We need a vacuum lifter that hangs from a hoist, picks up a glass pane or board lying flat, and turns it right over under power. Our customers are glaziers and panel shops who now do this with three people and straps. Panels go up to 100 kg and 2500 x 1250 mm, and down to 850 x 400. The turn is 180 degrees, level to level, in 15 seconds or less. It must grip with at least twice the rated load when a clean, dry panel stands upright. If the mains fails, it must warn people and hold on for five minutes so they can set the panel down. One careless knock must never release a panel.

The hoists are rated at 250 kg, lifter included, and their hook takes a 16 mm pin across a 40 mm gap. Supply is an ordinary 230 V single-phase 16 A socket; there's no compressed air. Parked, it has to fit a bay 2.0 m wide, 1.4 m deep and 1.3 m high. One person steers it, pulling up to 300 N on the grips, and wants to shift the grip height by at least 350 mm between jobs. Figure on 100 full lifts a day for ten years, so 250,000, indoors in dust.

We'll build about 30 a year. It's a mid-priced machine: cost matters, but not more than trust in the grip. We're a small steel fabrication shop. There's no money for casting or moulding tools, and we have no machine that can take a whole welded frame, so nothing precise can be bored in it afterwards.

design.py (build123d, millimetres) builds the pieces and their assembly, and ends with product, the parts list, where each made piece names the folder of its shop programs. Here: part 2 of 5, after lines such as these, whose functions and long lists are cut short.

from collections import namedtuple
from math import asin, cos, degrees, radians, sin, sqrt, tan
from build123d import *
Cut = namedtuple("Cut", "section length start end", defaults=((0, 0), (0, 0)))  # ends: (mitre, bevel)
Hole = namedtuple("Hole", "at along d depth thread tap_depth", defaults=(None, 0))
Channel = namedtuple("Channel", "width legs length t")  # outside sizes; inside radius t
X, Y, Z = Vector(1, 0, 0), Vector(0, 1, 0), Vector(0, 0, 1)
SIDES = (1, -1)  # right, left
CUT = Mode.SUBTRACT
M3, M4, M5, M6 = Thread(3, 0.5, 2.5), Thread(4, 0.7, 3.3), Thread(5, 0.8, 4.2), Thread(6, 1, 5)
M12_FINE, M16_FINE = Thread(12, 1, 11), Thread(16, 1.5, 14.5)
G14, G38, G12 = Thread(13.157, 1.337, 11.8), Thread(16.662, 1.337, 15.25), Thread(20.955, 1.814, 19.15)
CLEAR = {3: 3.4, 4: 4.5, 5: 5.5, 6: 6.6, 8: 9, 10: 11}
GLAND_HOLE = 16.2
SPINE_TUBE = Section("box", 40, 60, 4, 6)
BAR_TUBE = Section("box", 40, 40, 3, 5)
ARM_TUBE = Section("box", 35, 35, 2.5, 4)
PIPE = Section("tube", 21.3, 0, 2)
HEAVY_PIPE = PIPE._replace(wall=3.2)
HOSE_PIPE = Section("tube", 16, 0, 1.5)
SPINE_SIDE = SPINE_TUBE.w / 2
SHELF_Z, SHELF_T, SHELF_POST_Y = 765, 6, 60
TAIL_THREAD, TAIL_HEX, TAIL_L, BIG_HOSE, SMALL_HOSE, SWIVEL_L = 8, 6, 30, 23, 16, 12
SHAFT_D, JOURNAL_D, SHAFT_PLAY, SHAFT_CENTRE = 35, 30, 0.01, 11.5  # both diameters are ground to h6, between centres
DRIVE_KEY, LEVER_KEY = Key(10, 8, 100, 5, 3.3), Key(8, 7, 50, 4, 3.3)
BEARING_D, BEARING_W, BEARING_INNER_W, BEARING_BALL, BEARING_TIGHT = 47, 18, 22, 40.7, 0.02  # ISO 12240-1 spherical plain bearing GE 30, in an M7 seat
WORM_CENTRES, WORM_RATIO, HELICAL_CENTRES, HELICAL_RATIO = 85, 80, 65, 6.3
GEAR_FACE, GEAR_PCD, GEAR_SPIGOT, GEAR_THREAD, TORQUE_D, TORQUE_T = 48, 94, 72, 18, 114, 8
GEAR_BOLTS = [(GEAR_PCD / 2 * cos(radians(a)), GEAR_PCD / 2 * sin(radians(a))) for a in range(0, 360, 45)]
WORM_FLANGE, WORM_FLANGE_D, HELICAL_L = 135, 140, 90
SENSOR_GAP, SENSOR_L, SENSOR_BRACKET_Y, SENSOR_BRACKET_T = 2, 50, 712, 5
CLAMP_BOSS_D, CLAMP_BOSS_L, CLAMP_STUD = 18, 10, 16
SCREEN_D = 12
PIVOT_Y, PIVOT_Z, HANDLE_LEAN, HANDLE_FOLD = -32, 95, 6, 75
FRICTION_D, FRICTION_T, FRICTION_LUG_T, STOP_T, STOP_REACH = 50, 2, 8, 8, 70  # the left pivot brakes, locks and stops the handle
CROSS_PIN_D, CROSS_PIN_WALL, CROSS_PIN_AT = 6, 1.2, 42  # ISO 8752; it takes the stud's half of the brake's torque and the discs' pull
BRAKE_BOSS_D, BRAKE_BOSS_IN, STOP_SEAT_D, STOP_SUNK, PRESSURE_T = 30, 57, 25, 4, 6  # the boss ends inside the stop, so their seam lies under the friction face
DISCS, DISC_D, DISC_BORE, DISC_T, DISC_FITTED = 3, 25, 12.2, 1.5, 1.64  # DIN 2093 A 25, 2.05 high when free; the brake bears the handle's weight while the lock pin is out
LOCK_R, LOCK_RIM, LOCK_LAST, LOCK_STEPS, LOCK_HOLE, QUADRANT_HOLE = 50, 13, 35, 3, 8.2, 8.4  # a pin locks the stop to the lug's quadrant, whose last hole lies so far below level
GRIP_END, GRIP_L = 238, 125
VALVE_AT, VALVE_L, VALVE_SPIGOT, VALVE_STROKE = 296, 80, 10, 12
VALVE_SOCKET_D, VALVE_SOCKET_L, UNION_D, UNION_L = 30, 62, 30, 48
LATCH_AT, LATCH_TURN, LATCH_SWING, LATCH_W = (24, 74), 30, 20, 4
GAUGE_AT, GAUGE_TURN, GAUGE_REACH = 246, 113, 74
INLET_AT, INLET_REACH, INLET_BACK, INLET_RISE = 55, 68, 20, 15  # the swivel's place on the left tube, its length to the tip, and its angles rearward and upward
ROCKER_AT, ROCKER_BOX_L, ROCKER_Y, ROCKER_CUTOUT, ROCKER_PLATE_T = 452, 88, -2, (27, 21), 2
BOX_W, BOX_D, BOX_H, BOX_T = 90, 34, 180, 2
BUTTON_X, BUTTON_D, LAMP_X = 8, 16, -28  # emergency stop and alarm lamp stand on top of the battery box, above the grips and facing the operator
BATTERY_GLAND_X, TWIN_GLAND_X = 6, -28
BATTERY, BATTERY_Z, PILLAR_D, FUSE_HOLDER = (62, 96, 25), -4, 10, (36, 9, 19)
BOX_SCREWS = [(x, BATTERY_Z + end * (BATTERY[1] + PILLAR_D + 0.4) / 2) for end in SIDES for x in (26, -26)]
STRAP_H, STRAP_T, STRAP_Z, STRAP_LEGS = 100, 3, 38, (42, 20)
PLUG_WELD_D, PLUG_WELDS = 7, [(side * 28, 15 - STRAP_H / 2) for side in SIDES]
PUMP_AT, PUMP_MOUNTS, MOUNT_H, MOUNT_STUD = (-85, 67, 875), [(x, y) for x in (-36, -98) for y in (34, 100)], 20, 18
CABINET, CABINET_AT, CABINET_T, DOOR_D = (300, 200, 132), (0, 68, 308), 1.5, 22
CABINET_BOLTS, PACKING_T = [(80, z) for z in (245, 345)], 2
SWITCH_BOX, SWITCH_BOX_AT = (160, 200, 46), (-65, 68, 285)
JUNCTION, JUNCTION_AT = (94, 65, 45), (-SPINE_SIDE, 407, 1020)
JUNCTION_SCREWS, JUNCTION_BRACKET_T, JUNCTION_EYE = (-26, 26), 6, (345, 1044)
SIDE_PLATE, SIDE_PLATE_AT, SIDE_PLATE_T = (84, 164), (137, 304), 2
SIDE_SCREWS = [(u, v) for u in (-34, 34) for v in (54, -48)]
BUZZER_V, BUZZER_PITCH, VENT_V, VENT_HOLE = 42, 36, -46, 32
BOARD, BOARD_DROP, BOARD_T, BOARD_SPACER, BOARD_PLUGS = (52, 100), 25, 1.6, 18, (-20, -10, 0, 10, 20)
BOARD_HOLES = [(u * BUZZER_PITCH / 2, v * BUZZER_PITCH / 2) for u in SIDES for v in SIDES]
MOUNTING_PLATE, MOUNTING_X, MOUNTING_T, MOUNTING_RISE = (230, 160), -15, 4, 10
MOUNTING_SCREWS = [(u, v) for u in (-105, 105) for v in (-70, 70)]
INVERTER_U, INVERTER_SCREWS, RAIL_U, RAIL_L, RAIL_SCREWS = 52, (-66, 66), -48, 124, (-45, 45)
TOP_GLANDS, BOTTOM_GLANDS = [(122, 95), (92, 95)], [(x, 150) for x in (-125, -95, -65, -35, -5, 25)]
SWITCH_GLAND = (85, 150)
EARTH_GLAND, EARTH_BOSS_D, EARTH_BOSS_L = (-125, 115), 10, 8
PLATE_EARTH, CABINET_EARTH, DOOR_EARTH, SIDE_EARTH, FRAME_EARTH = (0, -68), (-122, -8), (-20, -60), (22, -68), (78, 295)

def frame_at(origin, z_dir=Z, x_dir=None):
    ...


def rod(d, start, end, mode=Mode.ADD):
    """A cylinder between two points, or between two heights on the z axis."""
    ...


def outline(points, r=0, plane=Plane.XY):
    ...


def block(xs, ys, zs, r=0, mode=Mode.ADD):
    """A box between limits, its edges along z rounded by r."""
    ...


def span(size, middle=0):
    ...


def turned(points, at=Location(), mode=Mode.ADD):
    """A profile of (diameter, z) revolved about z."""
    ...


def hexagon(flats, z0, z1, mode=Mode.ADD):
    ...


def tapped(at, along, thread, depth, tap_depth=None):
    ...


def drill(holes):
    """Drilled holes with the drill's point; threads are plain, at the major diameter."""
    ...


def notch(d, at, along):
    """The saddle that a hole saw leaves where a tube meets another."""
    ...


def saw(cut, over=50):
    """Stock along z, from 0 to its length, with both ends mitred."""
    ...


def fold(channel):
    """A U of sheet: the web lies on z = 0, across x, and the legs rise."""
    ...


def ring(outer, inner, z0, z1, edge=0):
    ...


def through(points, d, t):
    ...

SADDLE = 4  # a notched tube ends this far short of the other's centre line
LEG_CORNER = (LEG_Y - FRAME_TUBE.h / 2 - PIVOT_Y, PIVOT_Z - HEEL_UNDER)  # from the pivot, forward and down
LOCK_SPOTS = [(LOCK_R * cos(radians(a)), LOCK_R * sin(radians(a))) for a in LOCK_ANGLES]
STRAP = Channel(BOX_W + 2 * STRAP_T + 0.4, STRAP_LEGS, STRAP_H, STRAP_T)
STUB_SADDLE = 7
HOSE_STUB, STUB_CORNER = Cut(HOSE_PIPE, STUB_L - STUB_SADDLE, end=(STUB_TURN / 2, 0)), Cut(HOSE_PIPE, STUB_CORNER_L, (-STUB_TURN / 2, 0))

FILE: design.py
HOSE_STUB_HOLES = [notch(PIPE.w, (0, 0, -STUB_SADDLE), X)]


def make_hose_stub():
    with BuildPart() as stub:
        saw(HOSE_STUB)
        drill(HOSE_STUB_HOLES)
    return stub.part


def make_stub_corner():
    with BuildPart() as corner:  # the hose leaves nearly along the pivot's axis, so its loop rolls as the handle folds
        saw(STUB_CORNER)
    return corner.part


SWIVEL_SOCKET = Cut(HEAVY_PIPE, INLET_REACH - TAIL_L - SWIVEL_L - SADDLE)
SWIVEL_SOCKET_HOLES = [tapped((0, 0, SWIVEL_SOCKET.length), -Z, G38, 14, 11), notch(PIPE.w, (0, 0, -SADDLE), X.rotate(Axis.Y, -INLET_RISE))]


def make_swivel_socket():
    with BuildPart() as socket:  # G3/8
        saw(SWIVEL_SOCKET)
        drill(SWIVEL_SOCKET_HOLES)
    return socket.part


STOP_HOLES = [Hole((LOCK_SPOTS[0][0], -LOCK_SPOTS[0][1], 0), Z, LOCK_HOLE, STOP_T + 1)]


def make_handle_stop():
    """One finger meets the left leg's back with the handle up; the other takes the lock pin, and meets the left arm's underside with the handle down."""
    with BuildPart() as stop:  # it goes on after the left tube is welded all round, and is welded inside its bore
        back, under = LEG_CORNER[0], -LEG_CORNER[1]
        with BuildSketch():
            Circle(FRICTION_D / 2)
            Polygon((20, 0), (back, STOP_REACH - 20), (back, STOP_REACH), (back - 10, STOP_REACH), (-18, 10), align=None)
            with Locations(Rot(0, 0, -HANDLE_FOLD)):
                Polygon((0, 8), (0, -24), (28, under - 2 * LOCK_RIM), (LOCK_R, under - 2 * LOCK_RIM), (STOP_REACH, under - 10), (STOP_REACH, under), (STOP_REACH - 20, under), (back - 4, under - 1), (back - 10, 0), align=None)
            Circle(STOP_SEAT_D / 2 + 0.15, mode=CUT)
        extrude(amount=STOP_T)
        drill(STOP_HOLES)
    return stop.part


ROCKER_BOX = Cut(ARM_TUBE, ROCKER_BOX_L)
ROCKER_GLAND_Z = 28
ROCKER_BOX_HOLES = [Hole((-ARM_TUBE.w / 2, 0, ROCKER_GLAND_Z), X, GLAND_HOLE, 4)]


def make_rocker_box():
    with BuildPart() as box:
        saw(ROCKER_BOX)
        drill(ROCKER_BOX_HOLES)
    return box.part


def make_rocker_plate():
    with BuildPart() as plate:
        block(span(ARM_TUBE.w), span(ARM_TUBE.h), (0, ROCKER_PLATE_T), ARM_TUBE.r)
        block(span(ROCKER_CUTOUT[1]), span(ROCKER_CUTOUT[0]), (0, ROCKER_PLATE_T), mode=CUT)
    return plate.part


def make_battery_strap():
    with BuildPart() as strap:
        fold(STRAP)
        through(PLUG_WELDS, PLUG_WELD_D, STRAP_T)
    return strap.part


BATTERY_CASE = Channel(BOX_W, (BOX_D - 3,) * 2, BOX_H, BOX_T)
BATTERY_COVER = Channel(BOX_H, (BOX_D - 2 * BOX_T,) * 2, BOX_W - 2 * BOX_T - 3, BOX_T)
BATTERY_COVER_HOLES = [Hole((end * BOX_H / 2, x, BOX_D / 2), X * -end, d, BOX_T + 1)
                       for end, x, d in ((-1, BATTERY_GLAND_X, GLAND_HOLE), (-1, TWIN_GLAND_X, GLAND_HOLE), (1, BUTTON_X, BUTTON_D + 0.2), (1, LAMP_X, M12_FINE.d + 0.2))]


def make_battery_case():
    with BuildPart() as case:
        fold(BATTERY_CASE)
        through(BOX_SCREWS, CLEAR[4], BOX_T)
    return case.part


def make_battery_cover():
    with BuildPart() as cover:
        fold(BATTERY_COVER)
        drill(BATTERY_COVER_HOLES)
    return cover.part


PILLAR_L = BOX_D - 2 * BOX_T
PILLAR_HOLES = [tapped((0, 0, PILLAR_L), -Z, M4, 14, 11.5)]


def make_box_pillar():
    with BuildPart() as pillar:
        rod(PILLAR_D, 0, PILLAR_L)
        drill(PILLAR_HOLES)
    return pillar.part


PAD_T, STRIP_T = round(PILLAR_L - BATTERY[2]), 10


def make_battery_pad():
    with BuildPart() as pad:
        block(span(50), span(80), (0, PAD_T))
    return pad.part


def make_battery_strip():
    with BuildPart() as strip:
        block(span(20), span(80), (0, STRIP_T))
    return strip.part


# ---------------------------------------------------------------- cabinet plates and alarm board

def make_side_plate():
    with BuildPart() as plate:
        block(span(SIDE_PLATE[0]), span(SIDE_PLATE[1]), (0, SIDE_PLATE_T), 16)
        through(SIDE_SCREWS, CLEAR[4], SIDE_PLATE_T)
        through([(u, BUZZER_V + v) for u, v in BOARD_HOLES], CLEAR[3], SIDE_PLATE_T)
        through([(0, BUZZER_V)], 7, SIDE_PLATE_T)
        through([(0, VENT_V)], VENT_HOLE + 0.3, SIDE_PLATE_T)
    return plate.part


def make_earth_boss():
    with BuildPart() as boss:
        ring(EARTH_BOSS_D, M4.d, 0, EARTH_BOSS_L)
    return boss.part


MOUNTING_HOLES = [tapped((u, v, MOUNTING_T), -Z, M4, MOUNTING_T + 2) for u, v in [*((INVERTER_U, v) for v in INVERTER_SCREWS), *((RAIL_U + u, 0) for u in RAIL_SCREWS), PLATE_EARTH]]


def make_mounting_plate():
    with BuildPart() as plate:
        block(span(MOUNTING_PLATE[0]), span(MOUNTING_PLATE[1]), (0, MOUNTING_T), 4)
        through(MOUNTING_SCREWS, CLEAR[4], MOUNTING_T)
        drill(MOUNTING_HOLES)
    return plate.part


def make_alarm_board():
    with BuildPart() as board:  # the buzzer stands at the origin
        block(span(BOARD[0]), span(BOARD[1], -BOARD_DROP), (0, BOARD_T))
        through(BOARD_HOLES, 3.2, BOARD_T)
    return board.part


# ---------------------------------------------------------------- bought: gearmotor and pump

Motor = namedtuple("Motor", "neck body cowl")  # IEC frame 71; flange face on z = 0, shaft toward +z, terminal box toward +y on the gearmotor and -y on the pump
TURN_MOTOR, PUMP_MOTOR = Motor(40, 125, 85), Motor(10, 116, 69)
MOTOR_D, MOTOR_CORE, MOTOR_BORE, MOTOR_FLANGE, MOTOR_SHAFT, ROTOR_D = 138, 118, 110, 120, 15, 64
MOTOR_BOLTS = [(50 * cos(radians(a)), 50 * sin(radians(a))) for a in range(45, 360, 90)]


def radial(points, angles, z):
    """One outline, repeated round the z axis."""
    face = outline(points, plane=Plane.XY.offset(z))
    return Sketch([Rot(0, 0, angle) * face for angle in angles])


def motor_frame(motor, fins):
    front, rear = -motor.neck, -motor.neck - motor.body
    rod(MOTOR_CORE, rear, front)
    extrude(radial([(57, -1.8), (MOTOR_D / 2, -1), (MOTOR_D / 2, 1), (57, 1.8)], fins, rear + 2), motor.body - 6)
    turned([(0, rear - 12), (60, rear - 12), (MOTOR_D - 3, rear - 8), (MOTOR_D - 3, rear), (0, rear)])
    turned([(0, front), (MOTOR_CORE, front), (84, min(front + 16, -9.5)), (84, -9), (MOTOR_FLANGE, -9), (MOTOR_FLANGE, 0), (0, 0)])
    rod(MOTOR_BORE, rear + 4, front - 6, CUT)
    rod(MOTOR_SHAFT + 1, rear - 12, 0, CUT)
    for z in motor_bearings(motor):
        rod(35, z, z + 11, CUT)


def motor_bearings(motor):
    return -motor.neck - 6, -motor.neck - motor.body - 7


def motor_stator(motor):
    middle, stack = -motor.neck - motor.body / 2, motor.body - 62
    ring(MOTOR_BORE, ROTOR_D + 0.6, *span(stack, middle))
    ring(98, ROTOR_D + 6, *span(stack + 40, middle), 5)  # end windings


def motor_rotor(motor, nose):
    middle, tail = -motor.neck - motor.body / 2, -sum(motor) + 10
    rod(MOTOR_SHAFT, tail, 0)
    rod(14, 0, nose)
    rod(ROTOR_D, *span(motor.body - 62, middle))
    rod(56, *span(motor.body - 44, middle))  # cage rings
    rod(30, tail, tail + 20)  # fan
    rod(96, tail + 18, tail + 20)
    extrude(radial([(14, -1), (47, -1), (47, 1), (14, 1)], range(0, 360, 45), tail + 2), 17)


def motor_cowl(motor):
    mouth, end = -motor.neck - motor.body, -sum(motor)
    with BuildSketch(Plane.XZ) as wall:
        Polygon((0, end), (50, end), (MOTOR_D / 2, end + 30), (MOTOR_D / 2, mouth), (0, mouth), align=None)
        fillet(wall.vertices().filter_by(lambda v: v.X > 1 and v.Y < mouth - 1).sort_by(Axis.Y)[1], 40)
        Polygon((0, end + 1.5), (49, end + 1.5), (MOTOR_D / 2 - 3.5, end + 30), (MOTOR_D / 2 - 1.5, end + 40), (MOTOR_D / 2 - 1.5, mouth), (0, mouth), align=None, mode=CUT)
    revolve(wall.sketch, Axis.Z)
    with BuildSketch(Plane.XY.offset(end)) as grille:
        with Locations([p for p in GridLocations(10.5, 10.5, 9, 9).local_locations if 12 < p.position.length < 43]):
            Rectangle(8, 8)
    extrude(grille.sketch, 2, mode=CUT)
    ring(101, 96, end - 1.5, end + 1, 0.6)  # bead round the grille
    ring(22, 8, end - 1.5, end + 1, 0.6)  # its hub
    for way in (X, -X):  # the screws that hold it on
        turned([(0, -1), (8, -1), (8, 1), (5, 2.5), (0, 2.5)], frame_at(way * MOTOR_D / 2 + Z * (mouth - 8), way))


def gland_dome(at, along):
    turned([(0, -1), (19, -1), (19, 5), (16, 5), (16, 8), (19, 8), (19, 16), (13, 22), (0, 22)], frame_at(at, along))
    rod(9.5, Vector(at) - along * 4, Vector(at) + along * 22, CUT)


def make_motor_bearing():
    with BuildPart() as bearing:  # 6202
        ring(35, MOTOR_SHAFT + 0.06, 0, 11, 0.5)
    return bearing.part


MOTOR_BOX_Z, MOTOR_BOX_W, MOTOR_BOX_TOP, MOTOR_PADS = -82, 98, 122, (45, 135)


def make_motor_frame():
    with BuildPart() as frame:
        motor_frame(TURN_MOTOR, [a for a in range(0, 360, 10) if a not in (80, 90, 100) and all(abs(a - pad) > 5 for pad in MOTOR_PADS)])
        extrude(radial([(57, -11), (63, -10), (63, 10), (57, 11)], MOTOR_PADS, -TURN_MOTOR.neck - TURN_MOTOR.body + 2), TURN_MOTOR.body - 6)  # cast pads for feet
        for z in span(74, -TURN_MOTOR.neck - TURN_MOTOR.body / 2):
            extrude(radial([(62, -7), (MOTOR_D / 2, -6), (MOTOR_D / 2, 6), (62, 7)], MOTOR_PADS, z - 8), 16)
        block(span(36), (56, 66), span(80, MOTOR_BOX_Z))
        block(span(76), (65, 72), span(80, MOTOR_BOX_Z))
        ring(80, 60, 0, 3)  # B14 spigot
        for x, y in MOTOR_BOLTS:
            rod(11, (x, y, -9), (x, y, -14))  # flange screws
        rod(10, (0, 50, MOTOR_BOX_Z), (0, 72, MOTOR_BOX_Z), CUT)
    return frame.part


def make_motor_terminal_box():
    with BuildPart() as box:  # z is up from the motor's pad
        top, w = MOTOR_BOX_TOP - 72, MOTOR_BOX_W
        block(span(w), span(w), (0, top - 8), 4)
        for z, inset in ((top - 8, 6), (top, 16)):  # lid
            with BuildSketch(Plane.XY.offset(z)):
                RectangleRounded(w - inset, w - inset, 6)
        loft()
        block(span(w - 6), span(w - 6), (3, top - 11), 3, CUT)
        block(span(32), span(50), (3, 16))  # terminal board
        for y in (-15, 15):
            gland_dome((w / 2, y, 20), X)
    return box.part


def make_motor_stator():
    with BuildPart() as stator:
        motor_stator(TURN_MOTOR)
    return stator.part


def make_motor_rotor():
    with BuildPart() as rotor:
        motor_rotor(TURN_MOTOR, 30)
    return rotor.part


def make_motor_brake():
    with BuildPart() as brake:  # spring-applied: magnet body, armature, lined disc
        face = -TURN_MOTOR.neck - TURN_MOTOR.body - 12
        turned([(20, face), (84, face), (84, face - 5), (76, face - 5), (76, face - 10), (84, face - 10), (84, face - 38), (20, face - 38)])
    return brake.part


def make_motor_cowl():
    with BuildPart() as cowl:
        motor_cowl(TURN_MOTOR)
    return cowl.part


# The reducers' origin is the middle of the output; z runs along the output, y forward, and -x is up.
PINION_D = 2 * HELICAL_CENTRES / (HELICAL_RATIO + 1)
WORM_D, HOLLOW_D, HOLLOW_HALF, OUTPUT_BEARING_D, OUTPUT_SEAL_D = 30, 50, 58, 80, 65
WORM_JOURNAL, WORM_BEARING_D, WORM_BEARING_W, WORM_CONE_W, WORM_CUP_W = 17, 47, 15.25, 14, 12  # taper roller bearing 30303
WORM_SEAT, WORM_END_PLAY = 58, 0.04  # the two outer rings bear on shoulders so far from the worm's middle
WORM_SHOULDER = WORM_SEAT - WORM_BEARING_W - WORM_END_PLAY / 2


def on_worm(y, drop=0):
    return Vector(drop - WORM_CENTRES, y, 0)


def make_worm_housing():
    with BuildPart() as housing:
        with BuildSketch():
            Polygon((84, -58), (84, 58), (58, 84), (-70, 84), (-112, 60), (-112, -60), (-70, -84), (58, -84), align=None)
        extrude(amount=GEAR_FACE - 8, both=True)
        fillet(housing.edges().filter_by(Axis.Z), 22)
        rod(TORQUE_D + 8, -GEAR_FACE, GEAR_FACE)
        rod(GEAR_SPIGOT - 0.04, -GEAR_FACE - 3, GEAR_FACE + 3)
        extrude(radial([(56, -2.5), (80, -2.5), (80, 2.5), (56, 2.5)], range(0, 360, 45), 3 - GEAR_FACE), 2 * GEAR_FACE - 6)  # ribs round the output
        for angle in range(0, 360, 90):  # gussets of the input flange
            extrude(frame_at(on_worm(-WORM_FLANGE), Y, X) * Rot(0, 0, angle) * outline([(26, 12), (58, 12), (36, 60), (26, 60)], plane=Plane.XZ), 3, both=True)
        rod(19, on_worm(0, -25), on_worm(0, -36))  # oil plug
        rod(8, on_worm(0, -32), on_worm(0, -36), CUT)
        rod(62, on_worm(-WORM_FLANGE), on_worm(66))
        turned([(0, 0), (WORM_FLANGE_D, 0), (WORM_FLANGE_D, 12), (100, 16), (64, 48), (0, 48)], frame_at(on_worm(-WORM_FLANGE), Y))
        for y in (-40, 40):  # foot pads
            block((-120, -102), span(22, y), span(2 * GEAR_FACE - 4), 3)
        rod(2 * (WORM_CENTRES - WORM_D / 2) + 12, -24, 24, CUT)  # oil room
        rod(WORM_BEARING_D, on_worm(-WORM_SEAT), on_worm(WORM_SEAT), CUT)  # one bore for the worm and both its bearings
        for side in SIDES:
            rod(OUTPUT_BEARING_D, side * 24, side * 40, CUT)
            rod(OUTPUT_SEAL_D, side * 40, side * (GEAR_FACE + 3), CUT)
            for x, y in GEAR_BOLTS:
                rod(8, (x, y, side * GEAR_FACE), (x, y, side * (GEAR_FACE - GEAR_THREAD)), CUT)
        rod(21, on_worm(-WORM_FLANGE), on_worm(62), CUT)
    return housing.part

def make_worm_wheel():
    with BuildPart() as wheel:  # bronze rim on the hollow output, 35 H7
        rod(HOLLOW_D, -HOLLOW_HALF, HOLLOW_HALF)
        rod(60, -23.8, 23.8)
        ring(2 * (WORM_CENTRES - WORM_D / 2) - 1, 54, -16, 16, 2)
        rod(SHAFT_D, -HOLLOW_HALF, HOLLOW_HALF, CUT)
        block((0, SHAFT_D / 2 + DRIVE_KEY.hub), span(DRIVE_KEY.w), span(2 * HOLLOW_HALF), mode=CUT)
    return wheel.part


def make_worm():
    with BuildPart() as worm:  # z runs forward; the helical wheel sits on its tail
        turned([(0, 60), (WORM_JOURNAL, 60), (WORM_JOURNAL, WORM_SHOULDER), (23, WORM_SHOULDER), (23, 28), (WORM_D, 25), (WORM_D, -25), (23, -28), (23, -WORM_SHOULDER), (WORM_JOURNAL, -WORM_SHOULDER),
                (WORM_JOURNAL, -WORM_FLANGE - 60), (0, -WORM_FLANGE - 60)])
        ring(2 * HELICAL_CENTRES - PINION_D - 1, 14, -WORM_FLANGE - 56, -WORM_FLANGE - 38, 1)
    return worm.part


def make_output_bearing():
    with BuildPart() as bearing:  # 6010
        ring(OUTPUT_BEARING_D, HOLLOW_D + 0.06, 0, 16, 0.6)
    return bearing.part


def make_output_seal():
    with BuildPart() as seal:  # lip seal 50 x 65 x 8
        turned([(OUTPUT_SEAL_D, 0), (OUTPUT_SEAL_D, 8), (52, 8), (HOLLOW_D - 1, 3), (HOLLOW_D - 1, 2), (54, 2), (54, 5.5), (61, 5.5), (61, 0)])
    return seal.part


def make_worm_bearing():
    with BuildPart() as bearing:  # 30303; one at each end of the worm takes its thrust. The outer ring's back lies on z = 0; rings and rollers are one piece
        bore, front = WORM_JOURNAL + 0.06, WORM_BEARING_W - WORM_CONE_W
        turned([(bore, front), (36, front), (36, 0), (WORM_BEARING_D - 2, 0), (WORM_BEARING_D, 1), (WORM_BEARING_D, WORM_CUP_W), (38, WORM_CUP_W),
                (31, WORM_BEARING_W), (bore + 2, WORM_BEARING_W), (bore, WORM_BEARING_W - 1)])
    return bearing.part


def make_helical_housing():
    with BuildPart() as housing:  # z runs forward from the motor's flange, along the worm; the motor lies below, toward -y
        low, wheel = -HELICAL_CENTRES, HELICAL_CENTRES - PINION_D / 2 + 2
        with BuildSketch(Plane.XY.offset(24)):
            Polygon((-24, 61), (-61, 26), (-61, -28), (-30, low - 28), (30, low - 28), (61, -28), (61, 26), (24, 61), align=None)
        extrude(amount=HELICAL_L - 24)
        fillet(housing.edges().filter_by(Axis.Z), 6)
        block(span(44), (-20, 52), (12, 30), 4)
        rod(62, (0, low, 0), (0, low, 30))
        rod(MOTOR_FLANGE + 4, (0, low, 0), (0, low, 10))
        rod(WORM_FLANGE_D, HELICAL_L - 11, HELICAL_L)
        for side in SIDES:  # ribs
            block((side * 20, side * 58), span(6, -8), (16, 26))
        rod(2 * wheel, 29, 58, CUT)
        rod(PINION_D + 10, (0, low, 0), (0, low, 58), CUT)
        rod(80.05, (0, low, 0), (0, low, 3.5), CUT)
        rod(17.1, 58, HELICAL_L, CUT)
        for angle in (-90, -45, 0, 45, 90):  # sockets of the flange screws
            x, y = 65.5 * sin(radians(angle)), 65.5 * cos(radians(angle))
            rod(6, (x, y, HELICAL_L - 11), (x, y, HELICAL_L - 7), CUT)
    return housing.part


def make_pinion():
    with BuildPart() as pinion:  # on the motor's shaft
        turned([(14, 6), (PINION_D, 6), (PINION_D, 53), (0, 53), (0, 30.5), (14, 30.5)])
    return pinion.part


PUMP_FOOT = PUMP_AT[2] - SHELF_Z - MOUNT_H
PUMP_BOX_Z, PUMP_L, PUMP_BORE, VANE_ROTOR, VANE_T = -61, 70, 70, 58, 4
VANE_ANGLES, PUMP_OFFSET = range(0, 360, 90), (PUMP_BORE - VANE_ROTOR) / 2 - 0.1
PUMP_INLET, PUMP_OUTLET = (28, 26), (-24, 48)  # (y, z); the ports face up, toward +x
PUMP_TOP = 53
PUMP_FEET = [(y - PUMP_AT[1], PUMP_AT[0] - x) for x, y in PUMP_MOUNTS]


def make_pump_frame():
    with BuildPart() as frame:
        motor_frame(PUMP_MOTOR, [a for a in range(0, 360, 10) if not 240 < a < 300])
        block(span(50), (-64, -52), span(56, PUMP_BOX_Z))
        rod(MOTOR_BORE, -PUMP_MOTOR.neck - PUMP_MOTOR.body + 4, -PUMP_MOTOR.neck - 6, CUT)
        for side in SIDES:  # feet
            block((-PUMP_FOOT + 4, -54), span(8, side * 18), (-85, -14))
        block((-PUMP_FOOT, -PUMP_FOOT + 5), span(92), (-88, 27))
        for y, z in PUMP_FEET:
            rod(CLEAR[6], (-PUMP_FOOT, y, z), (-PUMP_FOOT + 5, y, z), CUT)
    return frame.part


def make_pump_stator():
    with BuildPart() as stator:
        motor_stator(PUMP_MOTOR)
    return stator.part


def make_pump_rotor():
    with BuildPart() as rotor:
        motor_rotor(PUMP_MOTOR, 12)
        rod(VANE_ROTOR, 10.1, 61.9)
        extrude(radial([(9, -VANE_T / 2), (30, -VANE_T / 2), (30, VANE_T / 2), (9, VANE_T / 2)], VANE_ANGLES, 10.1), 52, mode=CUT)
    return rotor.part


def make_pump_vane():
    with BuildPart() as vane:
        block((-19, 0), span(VANE_T - 0.04), (10.1, 61.9))
    return vane.part


def make_pump_body():
    with BuildPart() as body:
        rod(94, 0, PUMP_L)
        for z in range(6, PUMP_L - 8, 10):
            rod(104, z, z + 4)
        for y, z in (PUMP_INLET, PUMP_OUTLET):
            rod(34, (10, y, z), (PUMP_TOP, y, z))
        rod(PUMP_BORE, (-PUMP_OFFSET, 0, 10), (-PUMP_OFFSET, 0, 62), CUT)
        rod(MOTOR_SHAFT, 0, 10, CUT)
        for y, z in (PUMP_INLET, PUMP_OUTLET):
            rod(G12.d, (PUMP_TOP, y, z), (PUMP_TOP - 14, y, z), CUT)
            rod(10, (PUMP_TOP, y, z), (0, y, z), CUT)
    return body.part


def make_pump_cowl():
    with BuildPart() as cowl:
        motor_cowl(PUMP_MOTOR)
    return cowl.part


def make_pump_terminal_box():
    with BuildPart() as box:  # z is out from the motor's pad, y toward the cowl
        block(span(68), span(68), (0, 34), 5)
        fillet(box.edges().group_by(Axis.Z)[-1], 2)
        block(span(68), span(68), (27, 27.6), mode=CUT)  # the lid's seam
        block(span(66.6), span(66.6), (27, 27.6), 4.3)
        block(span(62), span(62), (3, 31), 3, CUT)
        for x, y in [(a, b) for a in (-28, 28) for b in (-28, 28)]:
            rod(6, (x, y, 33), (x, y, 36))
        for x in (-15, 15):
            gland_dome((x, 34, 17), Y)
    return box.part


def make_pump_capacitor():
    with BuildPart() as capacitor:
        turned([(0, 0), (30, 0), (35, 3), (35, 82), (38, 82), (38, 104), (31, 110), (0, 110)])
    return capacitor.part


def make_silencer():
    with BuildPart() as silencer:
        rod(G12.d, -10, 0)
        hexagon(24, 0, 22)
        rod(12, -10, 19, CUT)
        rod(4, (0, 0, 14), (0, 15, 14), CUT)
    return silencer.part


def barb(hose, z, length=24):
    steps = [(d, z + 4 + k * (length - 4) / 4 + dz) for k in range(4) for d, dz in ((hose + 1, 0), (hose - 0.6, (length - 4) / 4))]
    turned([(0, z), (hose - 0.6, z), (hose - 0.6, z + 4), *steps, (0, z + length)])


CHECK_VALVE_L = 52


def make_check_valve():
    with BuildPart() as valve:
        rod(G12.d, -10, 0)
        hexagon(30, 0, 12)
        turned([(0, 12), (42, 12), (42, 40), (30, CHECK_VALVE_L), (0, CHECK_VALVE_L)])
        rod(G38.d, CHECK_VALVE_L - 12, CHECK_VALVE_L, CUT)
        rod(11, -10, CHECK_VALVE_L, CUT)
    return valve.part


TANK_VALVE_L, FILTER_L, FILTER_D, FILTER_PORT, FILTER_TOP = 72, 85, 76, 52, 68


def make_tank_valve():
    with BuildPart() as valve:  # non-return: it shuts the reserve off from filter, hose and pump
        rod(G12.d, -12, TANK_VALVE_L + 12)
        hexagon(27, 0, 12)
        rod(27, 12, TANK_VALVE_L - 12)
        hexagon(27, TANK_VALVE_L - 12, TANK_VALVE_L)
        rod(13, -12, TANK_VALVE_L + 12, CUT)
    return valve.part


def make_filter():
    with BuildPart() as can:
        rod(FILTER_D, 0, FILTER_L)
        fillet(can.edges().filter_by(GeomType.CIRCLE), 5)
        rod(FILTER_D + 4, FILTER_L - 16, FILTER_L - 10)
        rod(34, (0, 0, FILTER_PORT), (FILTER_TOP, 0, FILTER_PORT))
        rod(FILTER_D - 4, 16, FILTER_L - 4, CUT)
        ring(52, 48, 15, FILTER_L - 8)  # paper element
        rod(G12.d, 0, 16, CUT)
        rod(G38.d, (FILTER_TOP, 0, FILTER_PORT), (FILTER_TOP - 12, 0, FILTER_PORT), CUT)
        rod(12, (FILTER_TOP, 0, FILTER_PORT), (30, 0, FILTER_PORT), CUT)
    return can.part


def make_pump_mount():
    with BuildPart() as mount:
        rod(25, 0, MOUNT_H)
        rod(6, -MOUNT_STUD, MOUNT_H + MOUNT_STUD)
    return mount.part


# ---------------------------------------------------------------- bought: vacuum fittings and handle parts

def hose_tail(thread, flats, hose):
    rod(thread.d, -TAIL_THREAD, 0)
    hexagon(flats, 0, TAIL_HEX)
    barb(hose, TAIL_HEX)
    rod(hose - 3, -TAIL_THREAD, TAIL_L, CUT)


def make_small_tail():
    with BuildPart() as tail:
        hose_tail(G14, 17, 10)
    return tail.part


def make_big_tail():
    with BuildPart() as tail:
        hose_tail(G38, 19, 15)
    return tail.part


def make_weld_nipple():
    with BuildPart() as nipple:
        rod(HOSE_PIPE.w, 0, TAIL_HEX)
        barb(15, TAIL_HEX)
        rod(12, 0, TAIL_L, CUT)
    return nipple.part


def swivel_neck(play):
    return [(0, 1 - play), (19 + play, 1 - play), (19 + play, 4 + play), (16 + play, 4 + play), (16 + play, SWIVEL_L + 0.2)]


def make_swivel_body():
    with BuildPart() as body:  # it keeps the tank hose from being wrung as the handle folds
        rod(G38.d, -TAIL_THREAD, 0)
        hexagon(22, 0, SWIVEL_L)
        turned([*swivel_neck(0.06), (0, SWIVEL_L + 0.2)], mode=CUT)
        rod(12, -TAIL_THREAD, SWIVEL_L, CUT)
    return body.part


def make_swivel_tail():
    with BuildPart() as tail:
        turned([*swivel_neck(0), (19, SWIVEL_L + 0.2), (19, SWIVEL_L + TAIL_HEX), (0, SWIVEL_L + TAIL_HEX)])
        barb(15, SWIVEL_L + TAIL_HEX)
        rod(12, 0, SWIVEL_L + TAIL_L, CUT)
    return tail.part


def hose_clip(hose, spigot):
    ring(hose + 1.6, spigot, 0, 9)  # the band is 0.8 thick; the rest is the end of the hose that it squeezes onto the spigot
    rod(7, (hose / 2 + 3, -8, 4.5), (hose / 2 + 3, 11, 4.5))


def make_small_clip():
    with BuildPart() as clip:
        hose_clip(SMALL_HOSE, 11)
    return clip.part


def make_big_clip():
    with BuildPart() as clip:
        hose_clip(BIG_HOSE, 16)
    return clip.part


def make_inlet_screen():
    with BuildPart() as screen:
        rod(SCREEN_D, 0, 1)
        through([(0, 0), *((3.7 * cos(radians(a)), 3.7 * sin(radians(a))) for a in range(0, 360, 60))], 3, 1)
    return screen.part


VALVE_SPOOL, VALVE_COLLAR, VALVE_SLEEVE_L = 24, 6, 50
LATCH = Rot(0, 0, LATCH_TURN) * frame_at((LATCH_AT[0], 0, LATCH_AT[1]), -Y, X)  # x points outward, y up the tube
LATCH_OUTLINE = [(-8.5, -16.5), (3.5, -16.5), (3.5, 8), (5, 20), (17, 60), (14.5, 61), (0, 15), (-3, 8), (-3, -13.5), (-8.5, -13.5)]


def make_valve_body():
    with BuildPart() as body:  # a wall parts the cup side, below, from the tank side
        rod(G12.d, -VALVE_SPIGOT, VALVE_L + VALVE_SPIGOT)
        rod(30, 0, VALVE_COLLAR)
        rod(VALVE_SPOOL, 0, VALVE_L)
        hexagon(27, VALVE_COLLAR + VALVE_SLEEVE_L + VALVE_STROKE, VALVE_L)
        ring(33, VALVE_SPOOL, VALVE_L - 4, VALVE_L - 1, 1)  # the latch's collar and fork
        extrude(LATCH * outline([(-11.5, -5), (7.5, -5), (7.5, 5), (-11.5, 5)], 1), LATCH_W, both=True)
        for swing in (0, LATCH_SWING):
            extrude(LATCH * Rot(0, 0, swing) * outline(LATCH_OUTLINE), LATCH_W / 2 + 0.1, both=True, mode=CUT)
        for d, half, mode in ((7.4, LATCH_W / 2 + 0.1, CUT), (3, LATCH_W + 1, Mode.ADD)):
            rod(d, *((LATCH * Pos(0, 0, side * half)).position for side in SIDES), mode)
        rod(13, -VALVE_SPIGOT, 22, CUT)
        rod(13, 28, VALVE_L + VALVE_SPIGOT, CUT)
        for z in (14.5, 36):
            for way in (X, Y):
                rod(6, Z * z - way * 15, Z * z + way * 15, CUT)
    return body.part


def make_valve_sleeve():
    with BuildPart() as sleeve:  # down: its groove joins cups and tank; up: the cups are vented
        bore = VALVE_SPOOL + 0.06
        turned([(bore, 0), (37, 0), (40, 2), (40, 10), (35, 15), (35, 35), (40, 40), (40, 48), (37, VALVE_SLEEVE_L), (bore, VALVE_SLEEVE_L), (bore, 38), (30, 38), (30, 5), (bore, 5)])
    return sleeve.part


def make_valve_latch():
    """Its foot drops over the lowered sleeve, and a pull on the sleeve only draws it in; one hand presses its tail while the other vents the cups."""
    with BuildPart() as latch:
        extrude(outline(LATCH_OUTLINE), LATCH_W / 2, both=True)
        rod(3.06, -LATCH_W, LATCH_W, CUT)
    return latch.part


GAUGE_RISE = 10


def make_gauge_elbow():
    with BuildPart() as elbow:  # screws in along -x; the gauge stands in it along z
        shoulder = VALVE_SOCKET_D / 2
        rod(G14.d, (shoulder - 8, 0, 0), (shoulder, 0, 0))
        rod(17, (shoulder, 0, 0), (GAUGE_REACH, 0, 0))
        rod(20, (GAUGE_REACH, 0, -9), (GAUGE_REACH, 0, GAUGE_RISE + 6))
        rod(7, (0, 0, 0), (GAUGE_REACH, 0, 0), CUT)
        rod(7, (GAUGE_REACH, 0, -3), (GAUGE_REACH, 0, GAUGE_RISE), CUT)
        rod(G14.d, (GAUGE_REACH, 0, 5), (GAUGE_REACH, 0, GAUGE_RISE + 6), CUT)
    return elbow.part


def make_gauge_case():
    with BuildPart() as case:
        rod(G14.d, -10, 0)
        block(span(14), span(14), (0, 5))
        turned([(0, 5), (58, 5), (63, 8), (63, 31), (57, 31), (57, 30), (59, 30), (59, 28.5), (57, 28.5), (57, 26), (59, 26), (59, 24), (0, 24)])
        rod(5, 24, 28)
        extrude(Rot(0, 0, -45) * outline([(-7, -1.5), (24, -0.4), (24, 0.4), (-7, 1.5)], plane=Plane.XY.offset(26.5)), 1)  # pointer
        rod(3, -10, 4, CUT)
    return case.part


def make_gauge_dial():
    with BuildPart() as dial:
        ring(59, 5, 24, 26)
        extrude(radial([(21, -0.4), (27, -0.4), (27, 0.4), (21, 0.4)], range(-45, 226, 27), 25.6), 1, mode=CUT)
    return dial.part


def make_gauge_window():
    with BuildPart() as window:
        rod(59, 28.5, 30)
    return window.part


VACUUM_SWITCH_L = 58


def make_vacuum_switch():
    with BuildPart() as switch:
        rod(G14.d, -TAIL_THREAD, 0)
        hexagon(19, 0, 9)
        rod(44, 9, 22)  # diaphragm housing
        block(span(30), span(30), (22, VACUUM_SWITCH_L), 4)
        rod(4, -TAIL_THREAD, 8, CUT)
    return switch.part


def make_screw_plug():
    with BuildPart() as plug:  # DIN 910
        rod(G14.d, -TAIL_THREAD, 0)
        rod(18, 0, 3)
        hexagon(13, 3, 9)
    return plug.part


def make_grip():
    with BuildPart() as grip:  # stretched over its tube
        turned([(0, GRIP_L + 3), (27, GRIP_L + 3), (33, GRIP_L), (33, GRIP_L - 10), (30, GRIP_L - 14), (33, GRIP_L / 2), (30, 12), (35, 8), (35, 2), (31, 0), (0, 0)])
        extrude(radial([(14.4, -1), (20, -1.5), (20, 1.5), (14.4, 1)], range(0, 360, 30), 16), GRIP_L - 34, mode=CUT)
        rod(PIPE.w - 0.7, 0, GRIP_L, CUT)
    return grip.part


CLAMP_L = 63


def make_clamp_lever():
    with BuildPart() as lever:  # its seat is on z = 0, the stud points to -z
        for x, z, w, h in [(0, 18, 11, 10), (0.3 * CLAMP_L, 22, 10, 8), (0.65 * CLAMP_L, 31, 12, 8), (CLAMP_L, 35, 13, 8)]:
            with BuildSketch(Plane((x, 0, z), x_dir=Y, z_dir=X)):
                Ellipse(w / 2, h / 2 - 0.1)
        loft()
        turned([(0, -CLAMP_STUD), (6.5, -CLAMP_STUD), (8, 0.8 - CLAMP_STUD), (8, 0), (13, 0), (13, 6), (18.5, 6), (16.5, 24), (13, 26), (0, 26)])
    return lever.part


PLUG_TIGHT = 0.08


def square_plug(section):
    inside = section.w - 2 * section.wall + PLUG_TIGHT  # the ribs are some 0.5 wider until the tube folds them back
    block(span(section.w), span(section.w), (0, 4), section.r)
    block(span(inside - 2.4), span(inside - 2.4), (-13, 0), 1)
    for z in (-3, -6, -9, -12):
        block(span(inside), span(inside), (z, z + 1), section.r - section.wall)
    block(span(inside - 5.6), span(inside - 5.6), (-13, 0), 0.5, CUT)


def make_arm_plug():
    with BuildPart() as plug:
        square_plug(ARM_TUBE)
    return plug.part


def make_bar_plug():
    with BuildPart() as plug:
        square_plug(BAR_TUBE)
    return plug.part


TIE_W, TIE_T = 4.8, 1.2
SPINE_CABLE, HANDLE_CABLE, TWIN_CABLES = (SPINE_SIDE + 4.7, -10), (2, PIPE.w / 2 + 4.2), {1: (7.2, -10.3), -1: (10.3, -7.2)}


def cable_tie(section, *cables):
    with BuildSketch() as band:  # without its ratchet head
        with BuildSketch(mode=Mode.PRIVATE) as bundle:
            RectangleRounded(section.w, section.h, section.r) if section.h else Circle(section.w / 2)
            for at, d in cables:
                with Locations(at):
                    Circle(d / 2 + 0.1)
        loop = make_hull(bundle.edges(), mode=Mode.PRIVATE)
        add(offset(loop, TIE_T, mode=Mode.PRIVATE))
        add(loop, mode=CUT)
    extrude(band.sketch, TIE_W / 2, both=True)


def make_spine_tie():
    with BuildPart() as tie:
        cable_tie(SPINE_TUBE, (SPINE_CABLE, 9))
    return tie.part


def make_rocker_tie():
    with BuildPart() as tie:
        cable_tie(PIPE, (HANDLE_CABLE, 8))
    return tie.part


def make_handle_tie():
    with BuildPart() as tie:
        cable_tie(PIPE, (HANDLE_CABLE, 8), *((at, 4) for at in TWIN_CABLES.values()))
    return tie.part


LINCH_PIN_D, LINCH_PIN_L, LINCH_PIN_HEAD, LINCH_PIN_TALL, LINCH_PIN_RING, LINCH_PIN_WIRE = 6, 42, 10.5, 9, 48, 3.4  # DIN 11023


def make_linch_pin():
    with BuildPart() as pin:  # its head rests on z = 0
        rod(LINCH_PIN_HEAD, 0, LINCH_PIN_TALL)
        fillet(pin.edges().filter_by(GeomType.CIRCLE).sort_by(Axis.Z)[-1], 0.25 * LINCH_PIN_HEAD)
        rod(LINCH_PIN_D, -LINCH_PIN_L, 0)
        chamfer(pin.edges().filter_by(GeomType.CIRCLE).sort_by(Axis.Z)[0], 0.6 * LINCH_PIN_D, 0.25 * LINCH_PIN_D)
        rod(LINCH_PIN_WIRE + 0.3, (-LINCH_PIN_HEAD, 0, LINCH_PIN_TALL / 2), (LINCH_PIN_HEAD, 0, LINCH_PIN_TALL / 2), CUT)
    return pin.part


def make_linch_ring():
    r, out = (LINCH_PIN_RING - LINCH_PIN_WIRE) / 2, (LINCH_PIN_HEAD + LINCH_PIN_WIRE) / 2
    down = sqrt(r * r - out * out) + r
    lean = degrees(asin((LINCH_PIN_D + LINCH_PIN_WIRE + 0.1) / 2 / down))  # snapped shut over the hanging pin's end, it rests on the linch pin's side
    with BuildPart() as loop:
        with BuildLine(Plane.XZ) as path:
            Line((0.5, 0), (out, 0))
            ThreePointArc((out, 0), (0, -down), (-out, 0))
            Line((-out, 0), (-0.5, 0))
            fillet([v for v in path.vertices() if abs(v.X) > 1], 1.5 * LINCH_PIN_WIRE)
        with BuildSketch(Plane((0.5, 0, 0), z_dir=X)):
            Circle(LINCH_PIN_WIRE / 2)
        sweep(path=path.wires()[0])
    return Pos(0, 0, LINCH_PIN_TALL / 2) * Rot(lean, 0, 0) * loop.part


LOCK_PIN_D, LOCK_PIN_GRIP, LOCK_PIN_TIP, LOCK_BALL, LOCK_BALL_OUT, LOCK_SHOULDER, LOCK_SHOULDER_T = 8, 20, 8.5, 3, 0.65, 12, 2.5  # detent pin 8 x 20
LOCK_TAB_TOP, LOCK_TAB_T, LOCK_EYE, LOCK_EYE_Z, LOCK_RING, LOCK_WIRE = 11.5, 4, 2.8, 8.6, 25, 1.8
LOCK_DRAW = LOCK_PIN_GRIP + LOCK_PIN_TIP + 1.5


def make_lock_pin():
    with BuildPart() as pin:  # its shoulder seats on z = 0, and a sprung ball behind the stop keeps it in
        tip, lead = -LOCK_PIN_GRIP - LOCK_PIN_TIP, 0.15 * LOCK_PIN_D
        turned([(0, tip), (LOCK_PIN_D - 2 * lead, tip), (LOCK_PIN_D, tip + lead), (LOCK_PIN_D, 0), (LOCK_SHOULDER, 0), (LOCK_SHOULDER, LOCK_SHOULDER_T),
                (LOCK_PIN_D, LOCK_SHOULDER_T), (LOCK_PIN_D, LOCK_TAB_TOP), (0, LOCK_TAB_TOP)])
        fillet(pin.edges().sort_by(Axis.Z)[-1], 0.8)
        for side in SIDES:
            block((side * LOCK_TAB_T / 2, side * LOCK_PIN_D), span(LOCK_SHOULDER), (LOCK_SHOULDER_T, LOCK_TAB_TOP), mode=CUT)
        rod(LOCK_EYE, (-LOCK_PIN_D, 0, LOCK_EYE_Z), (LOCK_PIN_D, 0, LOCK_EYE_Z), CUT)
        with Locations(((LOCK_PIN_D - LOCK_BALL) / 2 + LOCK_BALL_OUT, 0, -LOCK_PIN_GRIP - LOCK_BALL / 2)):
            Sphere(LOCK_BALL / 2)
    return pin.part


def make_lock_ring():
    with BuildPart() as loop:  # upright in the pin's eye
        r = (LOCK_RING - LOCK_WIRE) / 2
        with Locations(frame_at((0, 0, LOCK_EYE_Z + r), -Y, X)):
            Torus(r, LOCK_WIRE / 2)
    return loop.part


# ---------------------------------------------------------------- bought: boxes and switchgear

def corners(size, inset):
    return [(u * (size[0] / 2 - inset), v * (size[1] / 2 - inset)) for u in SIDES for v in SIDES]


def enclosure(size, wall, r, inset):
    """An open box, its floor on z = 0, with a tapped M4 post in each corner."""
    block(span(size[0]), span(size[1]), (0, size[2]), r)
    block(span(size[0] - 2 * wall), span(size[1] - 2 * wall), (wall, size[2]), r - wall, CUT)
    for u, v in corners(size, inset):
        block(span(2 * inset - wall, u), span(2 * inset - wall, v), (size[2] - 14, size[2]), r - wall)
        rod(4, (u, v, size[2] - 12), (u, v, size[2]), CUT)


LID_SEAT = 4  # under the screw heads


def lid(size, depth, wall, r, inset):
    block(span(size[0]), span(size[1]), (0, depth), r)
    block(span(size[0] - 2 * wall), span(size[1] - 2 * wall), (0, depth - wall), r - wall, CUT)
    for u, v in corners(size, inset):
        block(span(2 * inset - wall, u), span(2 * inset - wall, v), (0, depth - wall), r - wall)
        rod(CLEAR[4], (u, v, 0), (u, v, depth), CUT)
        rod(8.6, (u, v, LID_SEAT), (u, v, depth), CUT)


CABINET_PLACE = frame_at(CABINET_AT, Y, -X)
SWITCH_BOX_PLACE = frame_at(SWITCH_BOX_AT, -Y, X)
SWITCH_BOX_SCREWS = [(u, v) for u in (-35, 35) for v in (-25, 70)]
SWITCH_BOX_WAY, GROMMET_HOLE, MAIN_SWITCH_AT = (30, -62), 20, (-48, -62)
CABINET_INSET, HINGE_RIVET, BOX_INSET, BOX_WALL, BOX_LID = 9, 11, 6.5, 2.5, 12


def in_cabinet(x, y, z):
    return (CABINET_PLACE.inverse() * Pos(x, y, z)).position


def earth_post(at, foot, top):
    rod(EARTH_BOSS_D, (*at, foot), (*at, top))
    rod(M4.d, (*at, foot), (*at, top), CUT)


def make_cabinet():
    with BuildPart() as cabinet:
        w, h, t = CABINET[0] / 2, CABINET[1] / 2, CABINET_T
        enclosure(CABINET, t, 3, CABINET_INSET)
        for u, v in MOUNTING_SCREWS:
            rod(10, (u - MOUNTING_X, v, t), (u - MOUNTING_X, v, t + MOUNTING_RISE))
            rod(4, (u - MOUNTING_X, v, t + 1), (u - MOUNTING_X, v, t + MOUNTING_RISE), CUT)
        earth_post(CABINET_EARTH, t, t + EARTH_BOSS_L)
        for side in SIDES:  # the hinges' rivets
            turned([(0, -1), (9, -1), (9, 0.6), (5, 1.6), (0, 1.6)], frame_at((side * w, h - HINGE_RIVET, CABINET[2] - HINGE_RIVET), X * side))
        bores = [(GLAND_HOLE, (x, y, CABINET_AT[2] + h), Y) for x, y in TOP_GLANDS] + [(GLAND_HOLE, (x, y, CABINET_AT[2] - h), Y) for x, y in [*BOTTOM_GLANDS, EARTH_GLAND, SWITCH_GLAND]]
        bores += [(CLEAR[6], (side * w, y, z), X) for side in SIDES for y, z in CABINET_BOLTS]
        bores += [(d, (SWITCH_BOX_AT[0] + u, CABINET_AT[1], SWITCH_BOX_AT[2] + v), Z) for d, spots in ((CLEAR[4], SWITCH_BOX_SCREWS), (GROMMET_HOLE, [SWITCH_BOX_WAY])) for u, v in spots]
        for d, point, way in bores:
            rod(d, in_cabinet(*point) - way * 2, in_cabinet(*point) + way * 2, CUT)
        middle = in_cabinet(w, *SIDE_PLATE_AT)
        block((-w - 1, -w + t), span(SIDE_PLATE[1] - 16, middle.Y), span(SIDE_PLATE[0] - 28, middle.Z), mode=CUT)  # window under the side plate
        for u, v in SIDE_SCREWS:
            point = middle + Vector(0, v, u)
            rod(8, point, point + X * 5)
            rod(4, point, point + X * 5, CUT)
    return cabinet.part


DOOR_GAP = 3
DOOR_INSIDE = DOOR_D - DOOR_GAP - CABINET_T


def make_door():
    with BuildPart() as door:
        lid(CABINET, DOOR_D - DOOR_GAP, CABINET_T, 3, CABINET_INSET)
        earth_post(DOOR_EARTH, DOOR_INSIDE, DOOR_INSIDE - EARTH_BOSS_L)
    return door.part


def make_door_seal():
    with BuildPart() as seal:
        block(span(CABINET[0] - 1), span(CABINET[1] - 1), (0, DOOR_GAP), 3)
        block(span(CABINET[0] - 36), span(CABINET[1] - 36), (0, DOOR_GAP), 3, CUT)
        through(corners(CABINET, CABINET_INSET), 5, DOOR_GAP)
        for side in SIDES:  # the hinges, drawn shut and in one with the gasket
            block(span(16, side * (CABINET[0] / 2 - 16)), (CABINET[1] / 2, CABINET[1] / 2 + 3), (0, 14))
            block(span(16, side * (CABINET[0] / 2 - 16)), (CABINET[1] / 2 - 2, CABINET[1] / 2), (0, DOOR_GAP))
    return seal.part


def make_switch_box():
    with BuildPart() as box:
        enclosure(SWITCH_BOX, BOX_WALL, 6, BOX_INSET)
        through(SWITCH_BOX_SCREWS, CLEAR[4], BOX_WALL)
        through([SWITCH_BOX_WAY], GROMMET_HOLE + 8, BOX_WALL)
    return box.part


def make_switch_box_lid():
    with BuildPart() as cover:
        lid(SWITCH_BOX, BOX_LID, BOX_WALL, 6, BOX_INSET)
        through([MAIN_SWITCH_AT], 22.3, BOX_LID)
    return cover.part


JUNCTION_GLAND_Z = 24


def make_junction_box():
    with BuildPart() as box:
        enclosure(JUNCTION, BOX_WALL, 5, BOX_INSET)
        through([(u, 0) for u in JUNCTION_SCREWS], CLEAR[4], BOX_WALL)
        rod(GLAND_HOLE, (-JUNCTION[0], 0, JUNCTION_GLAND_Z), (JUNCTION[0], 0, JUNCTION_GLAND_Z), CUT)
        for side in SIDES:  # the knock-outs that are left shut
            turned([(17, -0.8), (20, -0.8), (20, 1), (17, 1)], frame_at((0, side * JUNCTION[1] / 2, JUNCTION_GLAND_Z), Y * side), CUT)
        block(span(20), span(30), (BOX_WALL, 16))  # three-way terminal
    return box.part


def make_junction_lid():
    with BuildPart() as cover:
        lid(JUNCTION, BOX_LID, BOX_WALL, 5, BOX_INSET)
    return cover.part


def make_gland():
    with BuildPart() as gland:  # M16 x 1.5; it seats on z = 0
        rod(16, -8, 15)
        hexagon(19, 0, 5)
        hexagon(19, 7, 15)
        turned([(0, 15), (18.5, 15), (17, 20), (12, 23), (0, 23)])
        rod(9.5, -8, 23, CUT)
    return gland.part


def nut(thread, flats, height):
    hexagon(flats, 0, height)
    rod(thread, 0, height, CUT)


def make_gland_nut():
    with BuildPart() as locknut:
        nut(16, 22, 5)
    return locknut.part


def make_grommet():
    with BuildPart() as grommet:  # the wall lies between z = 0 and CABINET_T
        ring(GROMMET_HOLE + 5, 15, -2, CABINET_T + 2)
        turned([(GROMMET_HOLE, 0), (30, 0), (30, CABINET_T), (GROMMET_HOLE, CABINET_T)], mode=CUT)
    return grommet.part


EARTH_RING_T, EARTH_RING_L = 0.8, 18


def make_earth_ring():
    with BuildPart() as tag:  # the wire leaves along x
        rod(8.5, 0, EARTH_RING_T)
        block((0, 9), span(3.4), (0, EARTH_RING_T))
        rod(4.9, (8, 0, 2.6), (EARTH_RING_L, 0, 2.6))
        rod(4.3, 0, EARTH_RING_T, CUT)
    return tag.part


def make_vent_hood():
    with BuildPart() as hood:
        with BuildSketch():
            Circle(28)
            Rectangle(56, 34, align=(Align.CENTER, Align.MAX))
        extrude(amount=18, taper=10)
        rod(VENT_HOLE, -9, 0)
        rod(VENT_HOLE - 6, -9, 12, CUT)
        block(span(34), (-40, 0), (3, 12), mode=CUT)
    return hood.part


def make_vent_nut():
    with BuildPart() as locknut:
        nut(VENT_HOLE, 38, 5)
    return locknut.part


def make_main_switch():
    with BuildPart() as switch:  # panel face on z = 0, 22 mm hole
        block(span(48), span(48), (0, 4), 4)
        rod(32, 4, 12)
        block(span(10), span(42), (12, 28), 3)
        rod(22, -BOX_WALL - 8, 0)
    return switch.part


def make_main_switch_block():
    with BuildPart() as contacts:
        block(span(36), span(36), (-BOX_WALL - 40, -BOX_WALL), 2)
        rod(22, -BOX_WALL - 9, -BOX_WALL, CUT)
    return contacts.part


STOP_DEEP, LAMP_DEEP = 30, 24


def make_stop_button():
    with BuildPart() as button:  # panel face on z = 0, 16 mm hole
        turned([(0, -BOX_T - 8), (BUTTON_D, -BOX_T - 8), (BUTTON_D, 0), (20, 0), (20, 5), (13, 5), (13, 13), (30, 13), (30, 21), (22, 26), (0, 27)])
    return button.part


def make_stop_button_block():
    with BuildPart() as contacts:
        block(span(20), span(20), (-STOP_DEEP, -BOX_T), 2)
        rod(BUTTON_D, -BOX_T - 9, -BOX_T, CUT)
    return contacts.part


def make_alarm_lamp():
    with BuildPart() as lamp:  # panel face on z = 0, 12 mm hole
        turned([(0, -LAMP_DEEP), (12, -LAMP_DEEP), (12, 0), (14, 0), (14, 2), (9, 2), (6, 3.2), (0, 3.5)])
    return lamp.part


def make_rocker_body():
    with BuildPart() as body:
        w, l = ROCKER_CUTOUT[1], ROCKER_CUTOUT[0]
        block(span(w + 4), span(l + 4), (0, 2), 1.5)
        block(span(w - 0.2), span(l - 0.2), (-16, 0))
        block(span(8), span(l + 1), (-ROCKER_PLATE_T - 2, -ROCKER_PLATE_T))  # catches
    return body.part


def make_rocker():
    with BuildPart() as rocker:
        extrude(outline([(-12, 2), (12, 2), (13, 12), (0, 8), (-13, 12)], 0.8, Plane.YZ), 9.5, both=True)
    return rocker.part


def make_battery():
    with BuildPart() as battery:
        block(span(BATTERY[0]), span(BATTERY[1]), (0, BATTERY[2]), 2)
    return battery.part


def make_battery_fuse():
    with BuildPart() as holder:
        block(span(FUSE_HOLDER[0]), span(FUSE_HOLDER[1]), (0, FUSE_HOLDER[2]), 2)
    return holder.part


def make_inverter():
    with BuildPart() as inverter:
        block(span(68), span(144), (0, 3), 3)
        block(span(68), span(116), (3, 100), 3)
        for x in range(-26, 27, 13):  # heat sink
            block(span(8, x), span(120), (6, 34), mode=CUT)
        block(span(44), (8, 40), (99, 100), 2, CUT)  # keypad
        through([(0, v) for v in INVERTER_SCREWS], CLEAR[4], 3)
    return inverter.part


RAIL_H = 7.5

def make_rail():
    with BuildPart() as rail:  # EN 60715 top hat, 35 x 7.5
        half = [(12.5, 1), (12.5, RAIL_H), (17.5, RAIL_H), (17.5, RAIL_H - 1), (13.5, RAIL_H - 1), (13.5, 0)]
        extrude(outline(half + [(-y, z) for y, z in half[::-1]], plane=Plane.YZ), RAIL_L / 2, both=True)
        through([(u, 0) for u in RAIL_SCREWS], CLEAR[4], 1)
    return rail.part


def rail_device(width, height, depth):
    """It snaps over the flanges of the EN 60715 rail."""
    block(span(width), span(height), (RAIL_H - 4, depth - 16))
    block(span(width), span(45), (depth - 16, depth))
    block(span(width), span(35), (RAIL_H - 1, RAIL_H), mode=CUT)
    block(span(width), span(33.8), (0, RAIL_H - 1), mode=CUT)


RAIL_DEVICES = {"Breaker": 36, "Contactor": 18, "Power supply": 35, "Terminals": 30}


def make_breaker():
    with BuildPart() as breaker:
        rail_device(RAIL_DEVICES["Breaker"], 85, 72)
        block(span(30), span(8, 6), (72, 80), 1)
    return breaker.part


def make_contactor():
    with BuildPart() as contactor:
        rail_device(RAIL_DEVICES["Contactor"], 85, 68)
    return contactor.part


def make_power_supply():
    with BuildPart() as supply:
        rail_device(RAIL_DEVICES["Power supply"], 90, 60)
    return supply.part


def make_terminals():
    with BuildPart() as terminals:
        rail_device(RAIL_DEVICES["Terminals"], 60, 48)
    return terminals.part


def make_sensor():
    with BuildPart() as sensor:
        rod(12, -SENSOR_L, 0)
    return sensor.part


def make_sensor_nut():
    with BuildPart() as locknut:
        nut(12, 17, 4)
    return locknut.part


def make_mains_plug():
    with BuildPart() as plug:
        turned([(0, 0), (37, 0), (37, 5), (33, 8), (30, 36), (16, 50), (12, 62), (0, 62)])
    return plug.part


def make_plug_pin():
    with BuildPart() as pin:
        turned([(0, -19), (3, -19), (4.8, -17.5), (4.8, 0), (0, 0)])
    return pin.part


# ---------------------------------------------------------------- bought: fasteners, bearings and springs

HEAD = {"ISO4017": {6: (10, 4), 8: (13, 5.3), 10: (16, 6.4)}, "ISO4762": {6: (10, 6), 10: (16, 10)}, "ISO7045": {3: (5.6, 2.4), 4: (8, 3.1), 5: (9.5, 3.7)}}
STOP_HEAD = HEAD["ISO7045"][5][0]


def make_screw(standard, d, length):
    with BuildPart() as screw:
        across, high = HEAD[standard][d]
        turned([(0, -length), (0.8 * d, -length), (d, 0.1 * d - length), (d, 0), (0, 0)])
        if standard == "ISO4017":
            hexagon(across, 0, high)
        elif standard == "ISO4762":
            rod(across, 0, high)
            hexagon(d - 1 - d // 8, high / 2, high, CUT)
        else:
            turned([(0, 0), (across, 0), (across, 0.45 * high), (0.62 * across, high), (0, high)])
            for w, l in ((0.2, 0.9), (0.9, 0.2)):
                block(span(w * d), span(l * d), (high / 2, high), mode=CUT)
    return screw.part


def make_lock_nut(d, flats, body, height):
    with BuildPart() as lock_nut:  # ISO 10511
        nut(d, flats, body)
        turned([(d, body), (0.94 * flats, body), (0.8 * flats, height), (d, height)])
    return lock_nut.part


SPRING_WASHER_T, END_SPRING_T, WASHER_T = 2, 2.5, 1.6


def make_washer(outer, inner, t):
    with BuildPart() as washer:  # conical ones are drawn pressed flat
        ring(outer, inner, 0, t)
    return washer.part


CAM_SCREW_L, TONGUE_SCREW_L = 10, 12


def make_set_screw(d, length):
    with BuildPart() as screw:
        turned([(0, -length), (0.8 * d, -length), (d, 0.1 * d - length), (d, 0), (0, 0)])
        hexagon(d / 2, -d / 2, 0, CUT)
    return screw.part


def make_cross_pin():
    with BuildPart() as pin:  # slotted spring pin, as fitted
        bore, tip, length = CROSS_PIN_D - 2 * CROSS_PIN_WALL, CROSS_PIN_D - CROSS_PIN_WALL, BRAKE_BOSS_D
        turned([(bore, 0), (tip, 0), (CROSS_PIN_D, -1.3), (CROSS_PIN_D, 1.3 - length), (tip, -length), (bore, -length)])
        block(span(0.7), (-CROSS_PIN_D, 0), (-length, 0), mode=CUT)
    return pin.part


def make_disc_spring():
    with BuildPart() as disc:
        turned([(DISC_BORE, DISC_FITTED - DISC_T), (DISC_D - 2, 0), (DISC_D, 0), (DISC_D, DISC_T), (DISC_BORE + 2, DISC_FITTED), (DISC_BORE, DISC_FITTED)])
    return disc.part


def make_bearing_outer():
    with BuildPart() as outer:  # lined with PTFE fabric, so it needs no grease
        ring(BEARING_D, BEARING_BALL - 6, *span(BEARING_W), 0.6)
        Sphere(BEARING_BALL / 2 + 0.02, mode=CUT)
    return outer.part


def make_bearing_inner():
    with BuildPart() as inner:
        ring(BEARING_D, JOURNAL_D, *span(BEARING_INNER_W), 0.6)
        Sphere(BEARING_BALL / 2, mode=Mode.INTERSECT)
    return inner.part
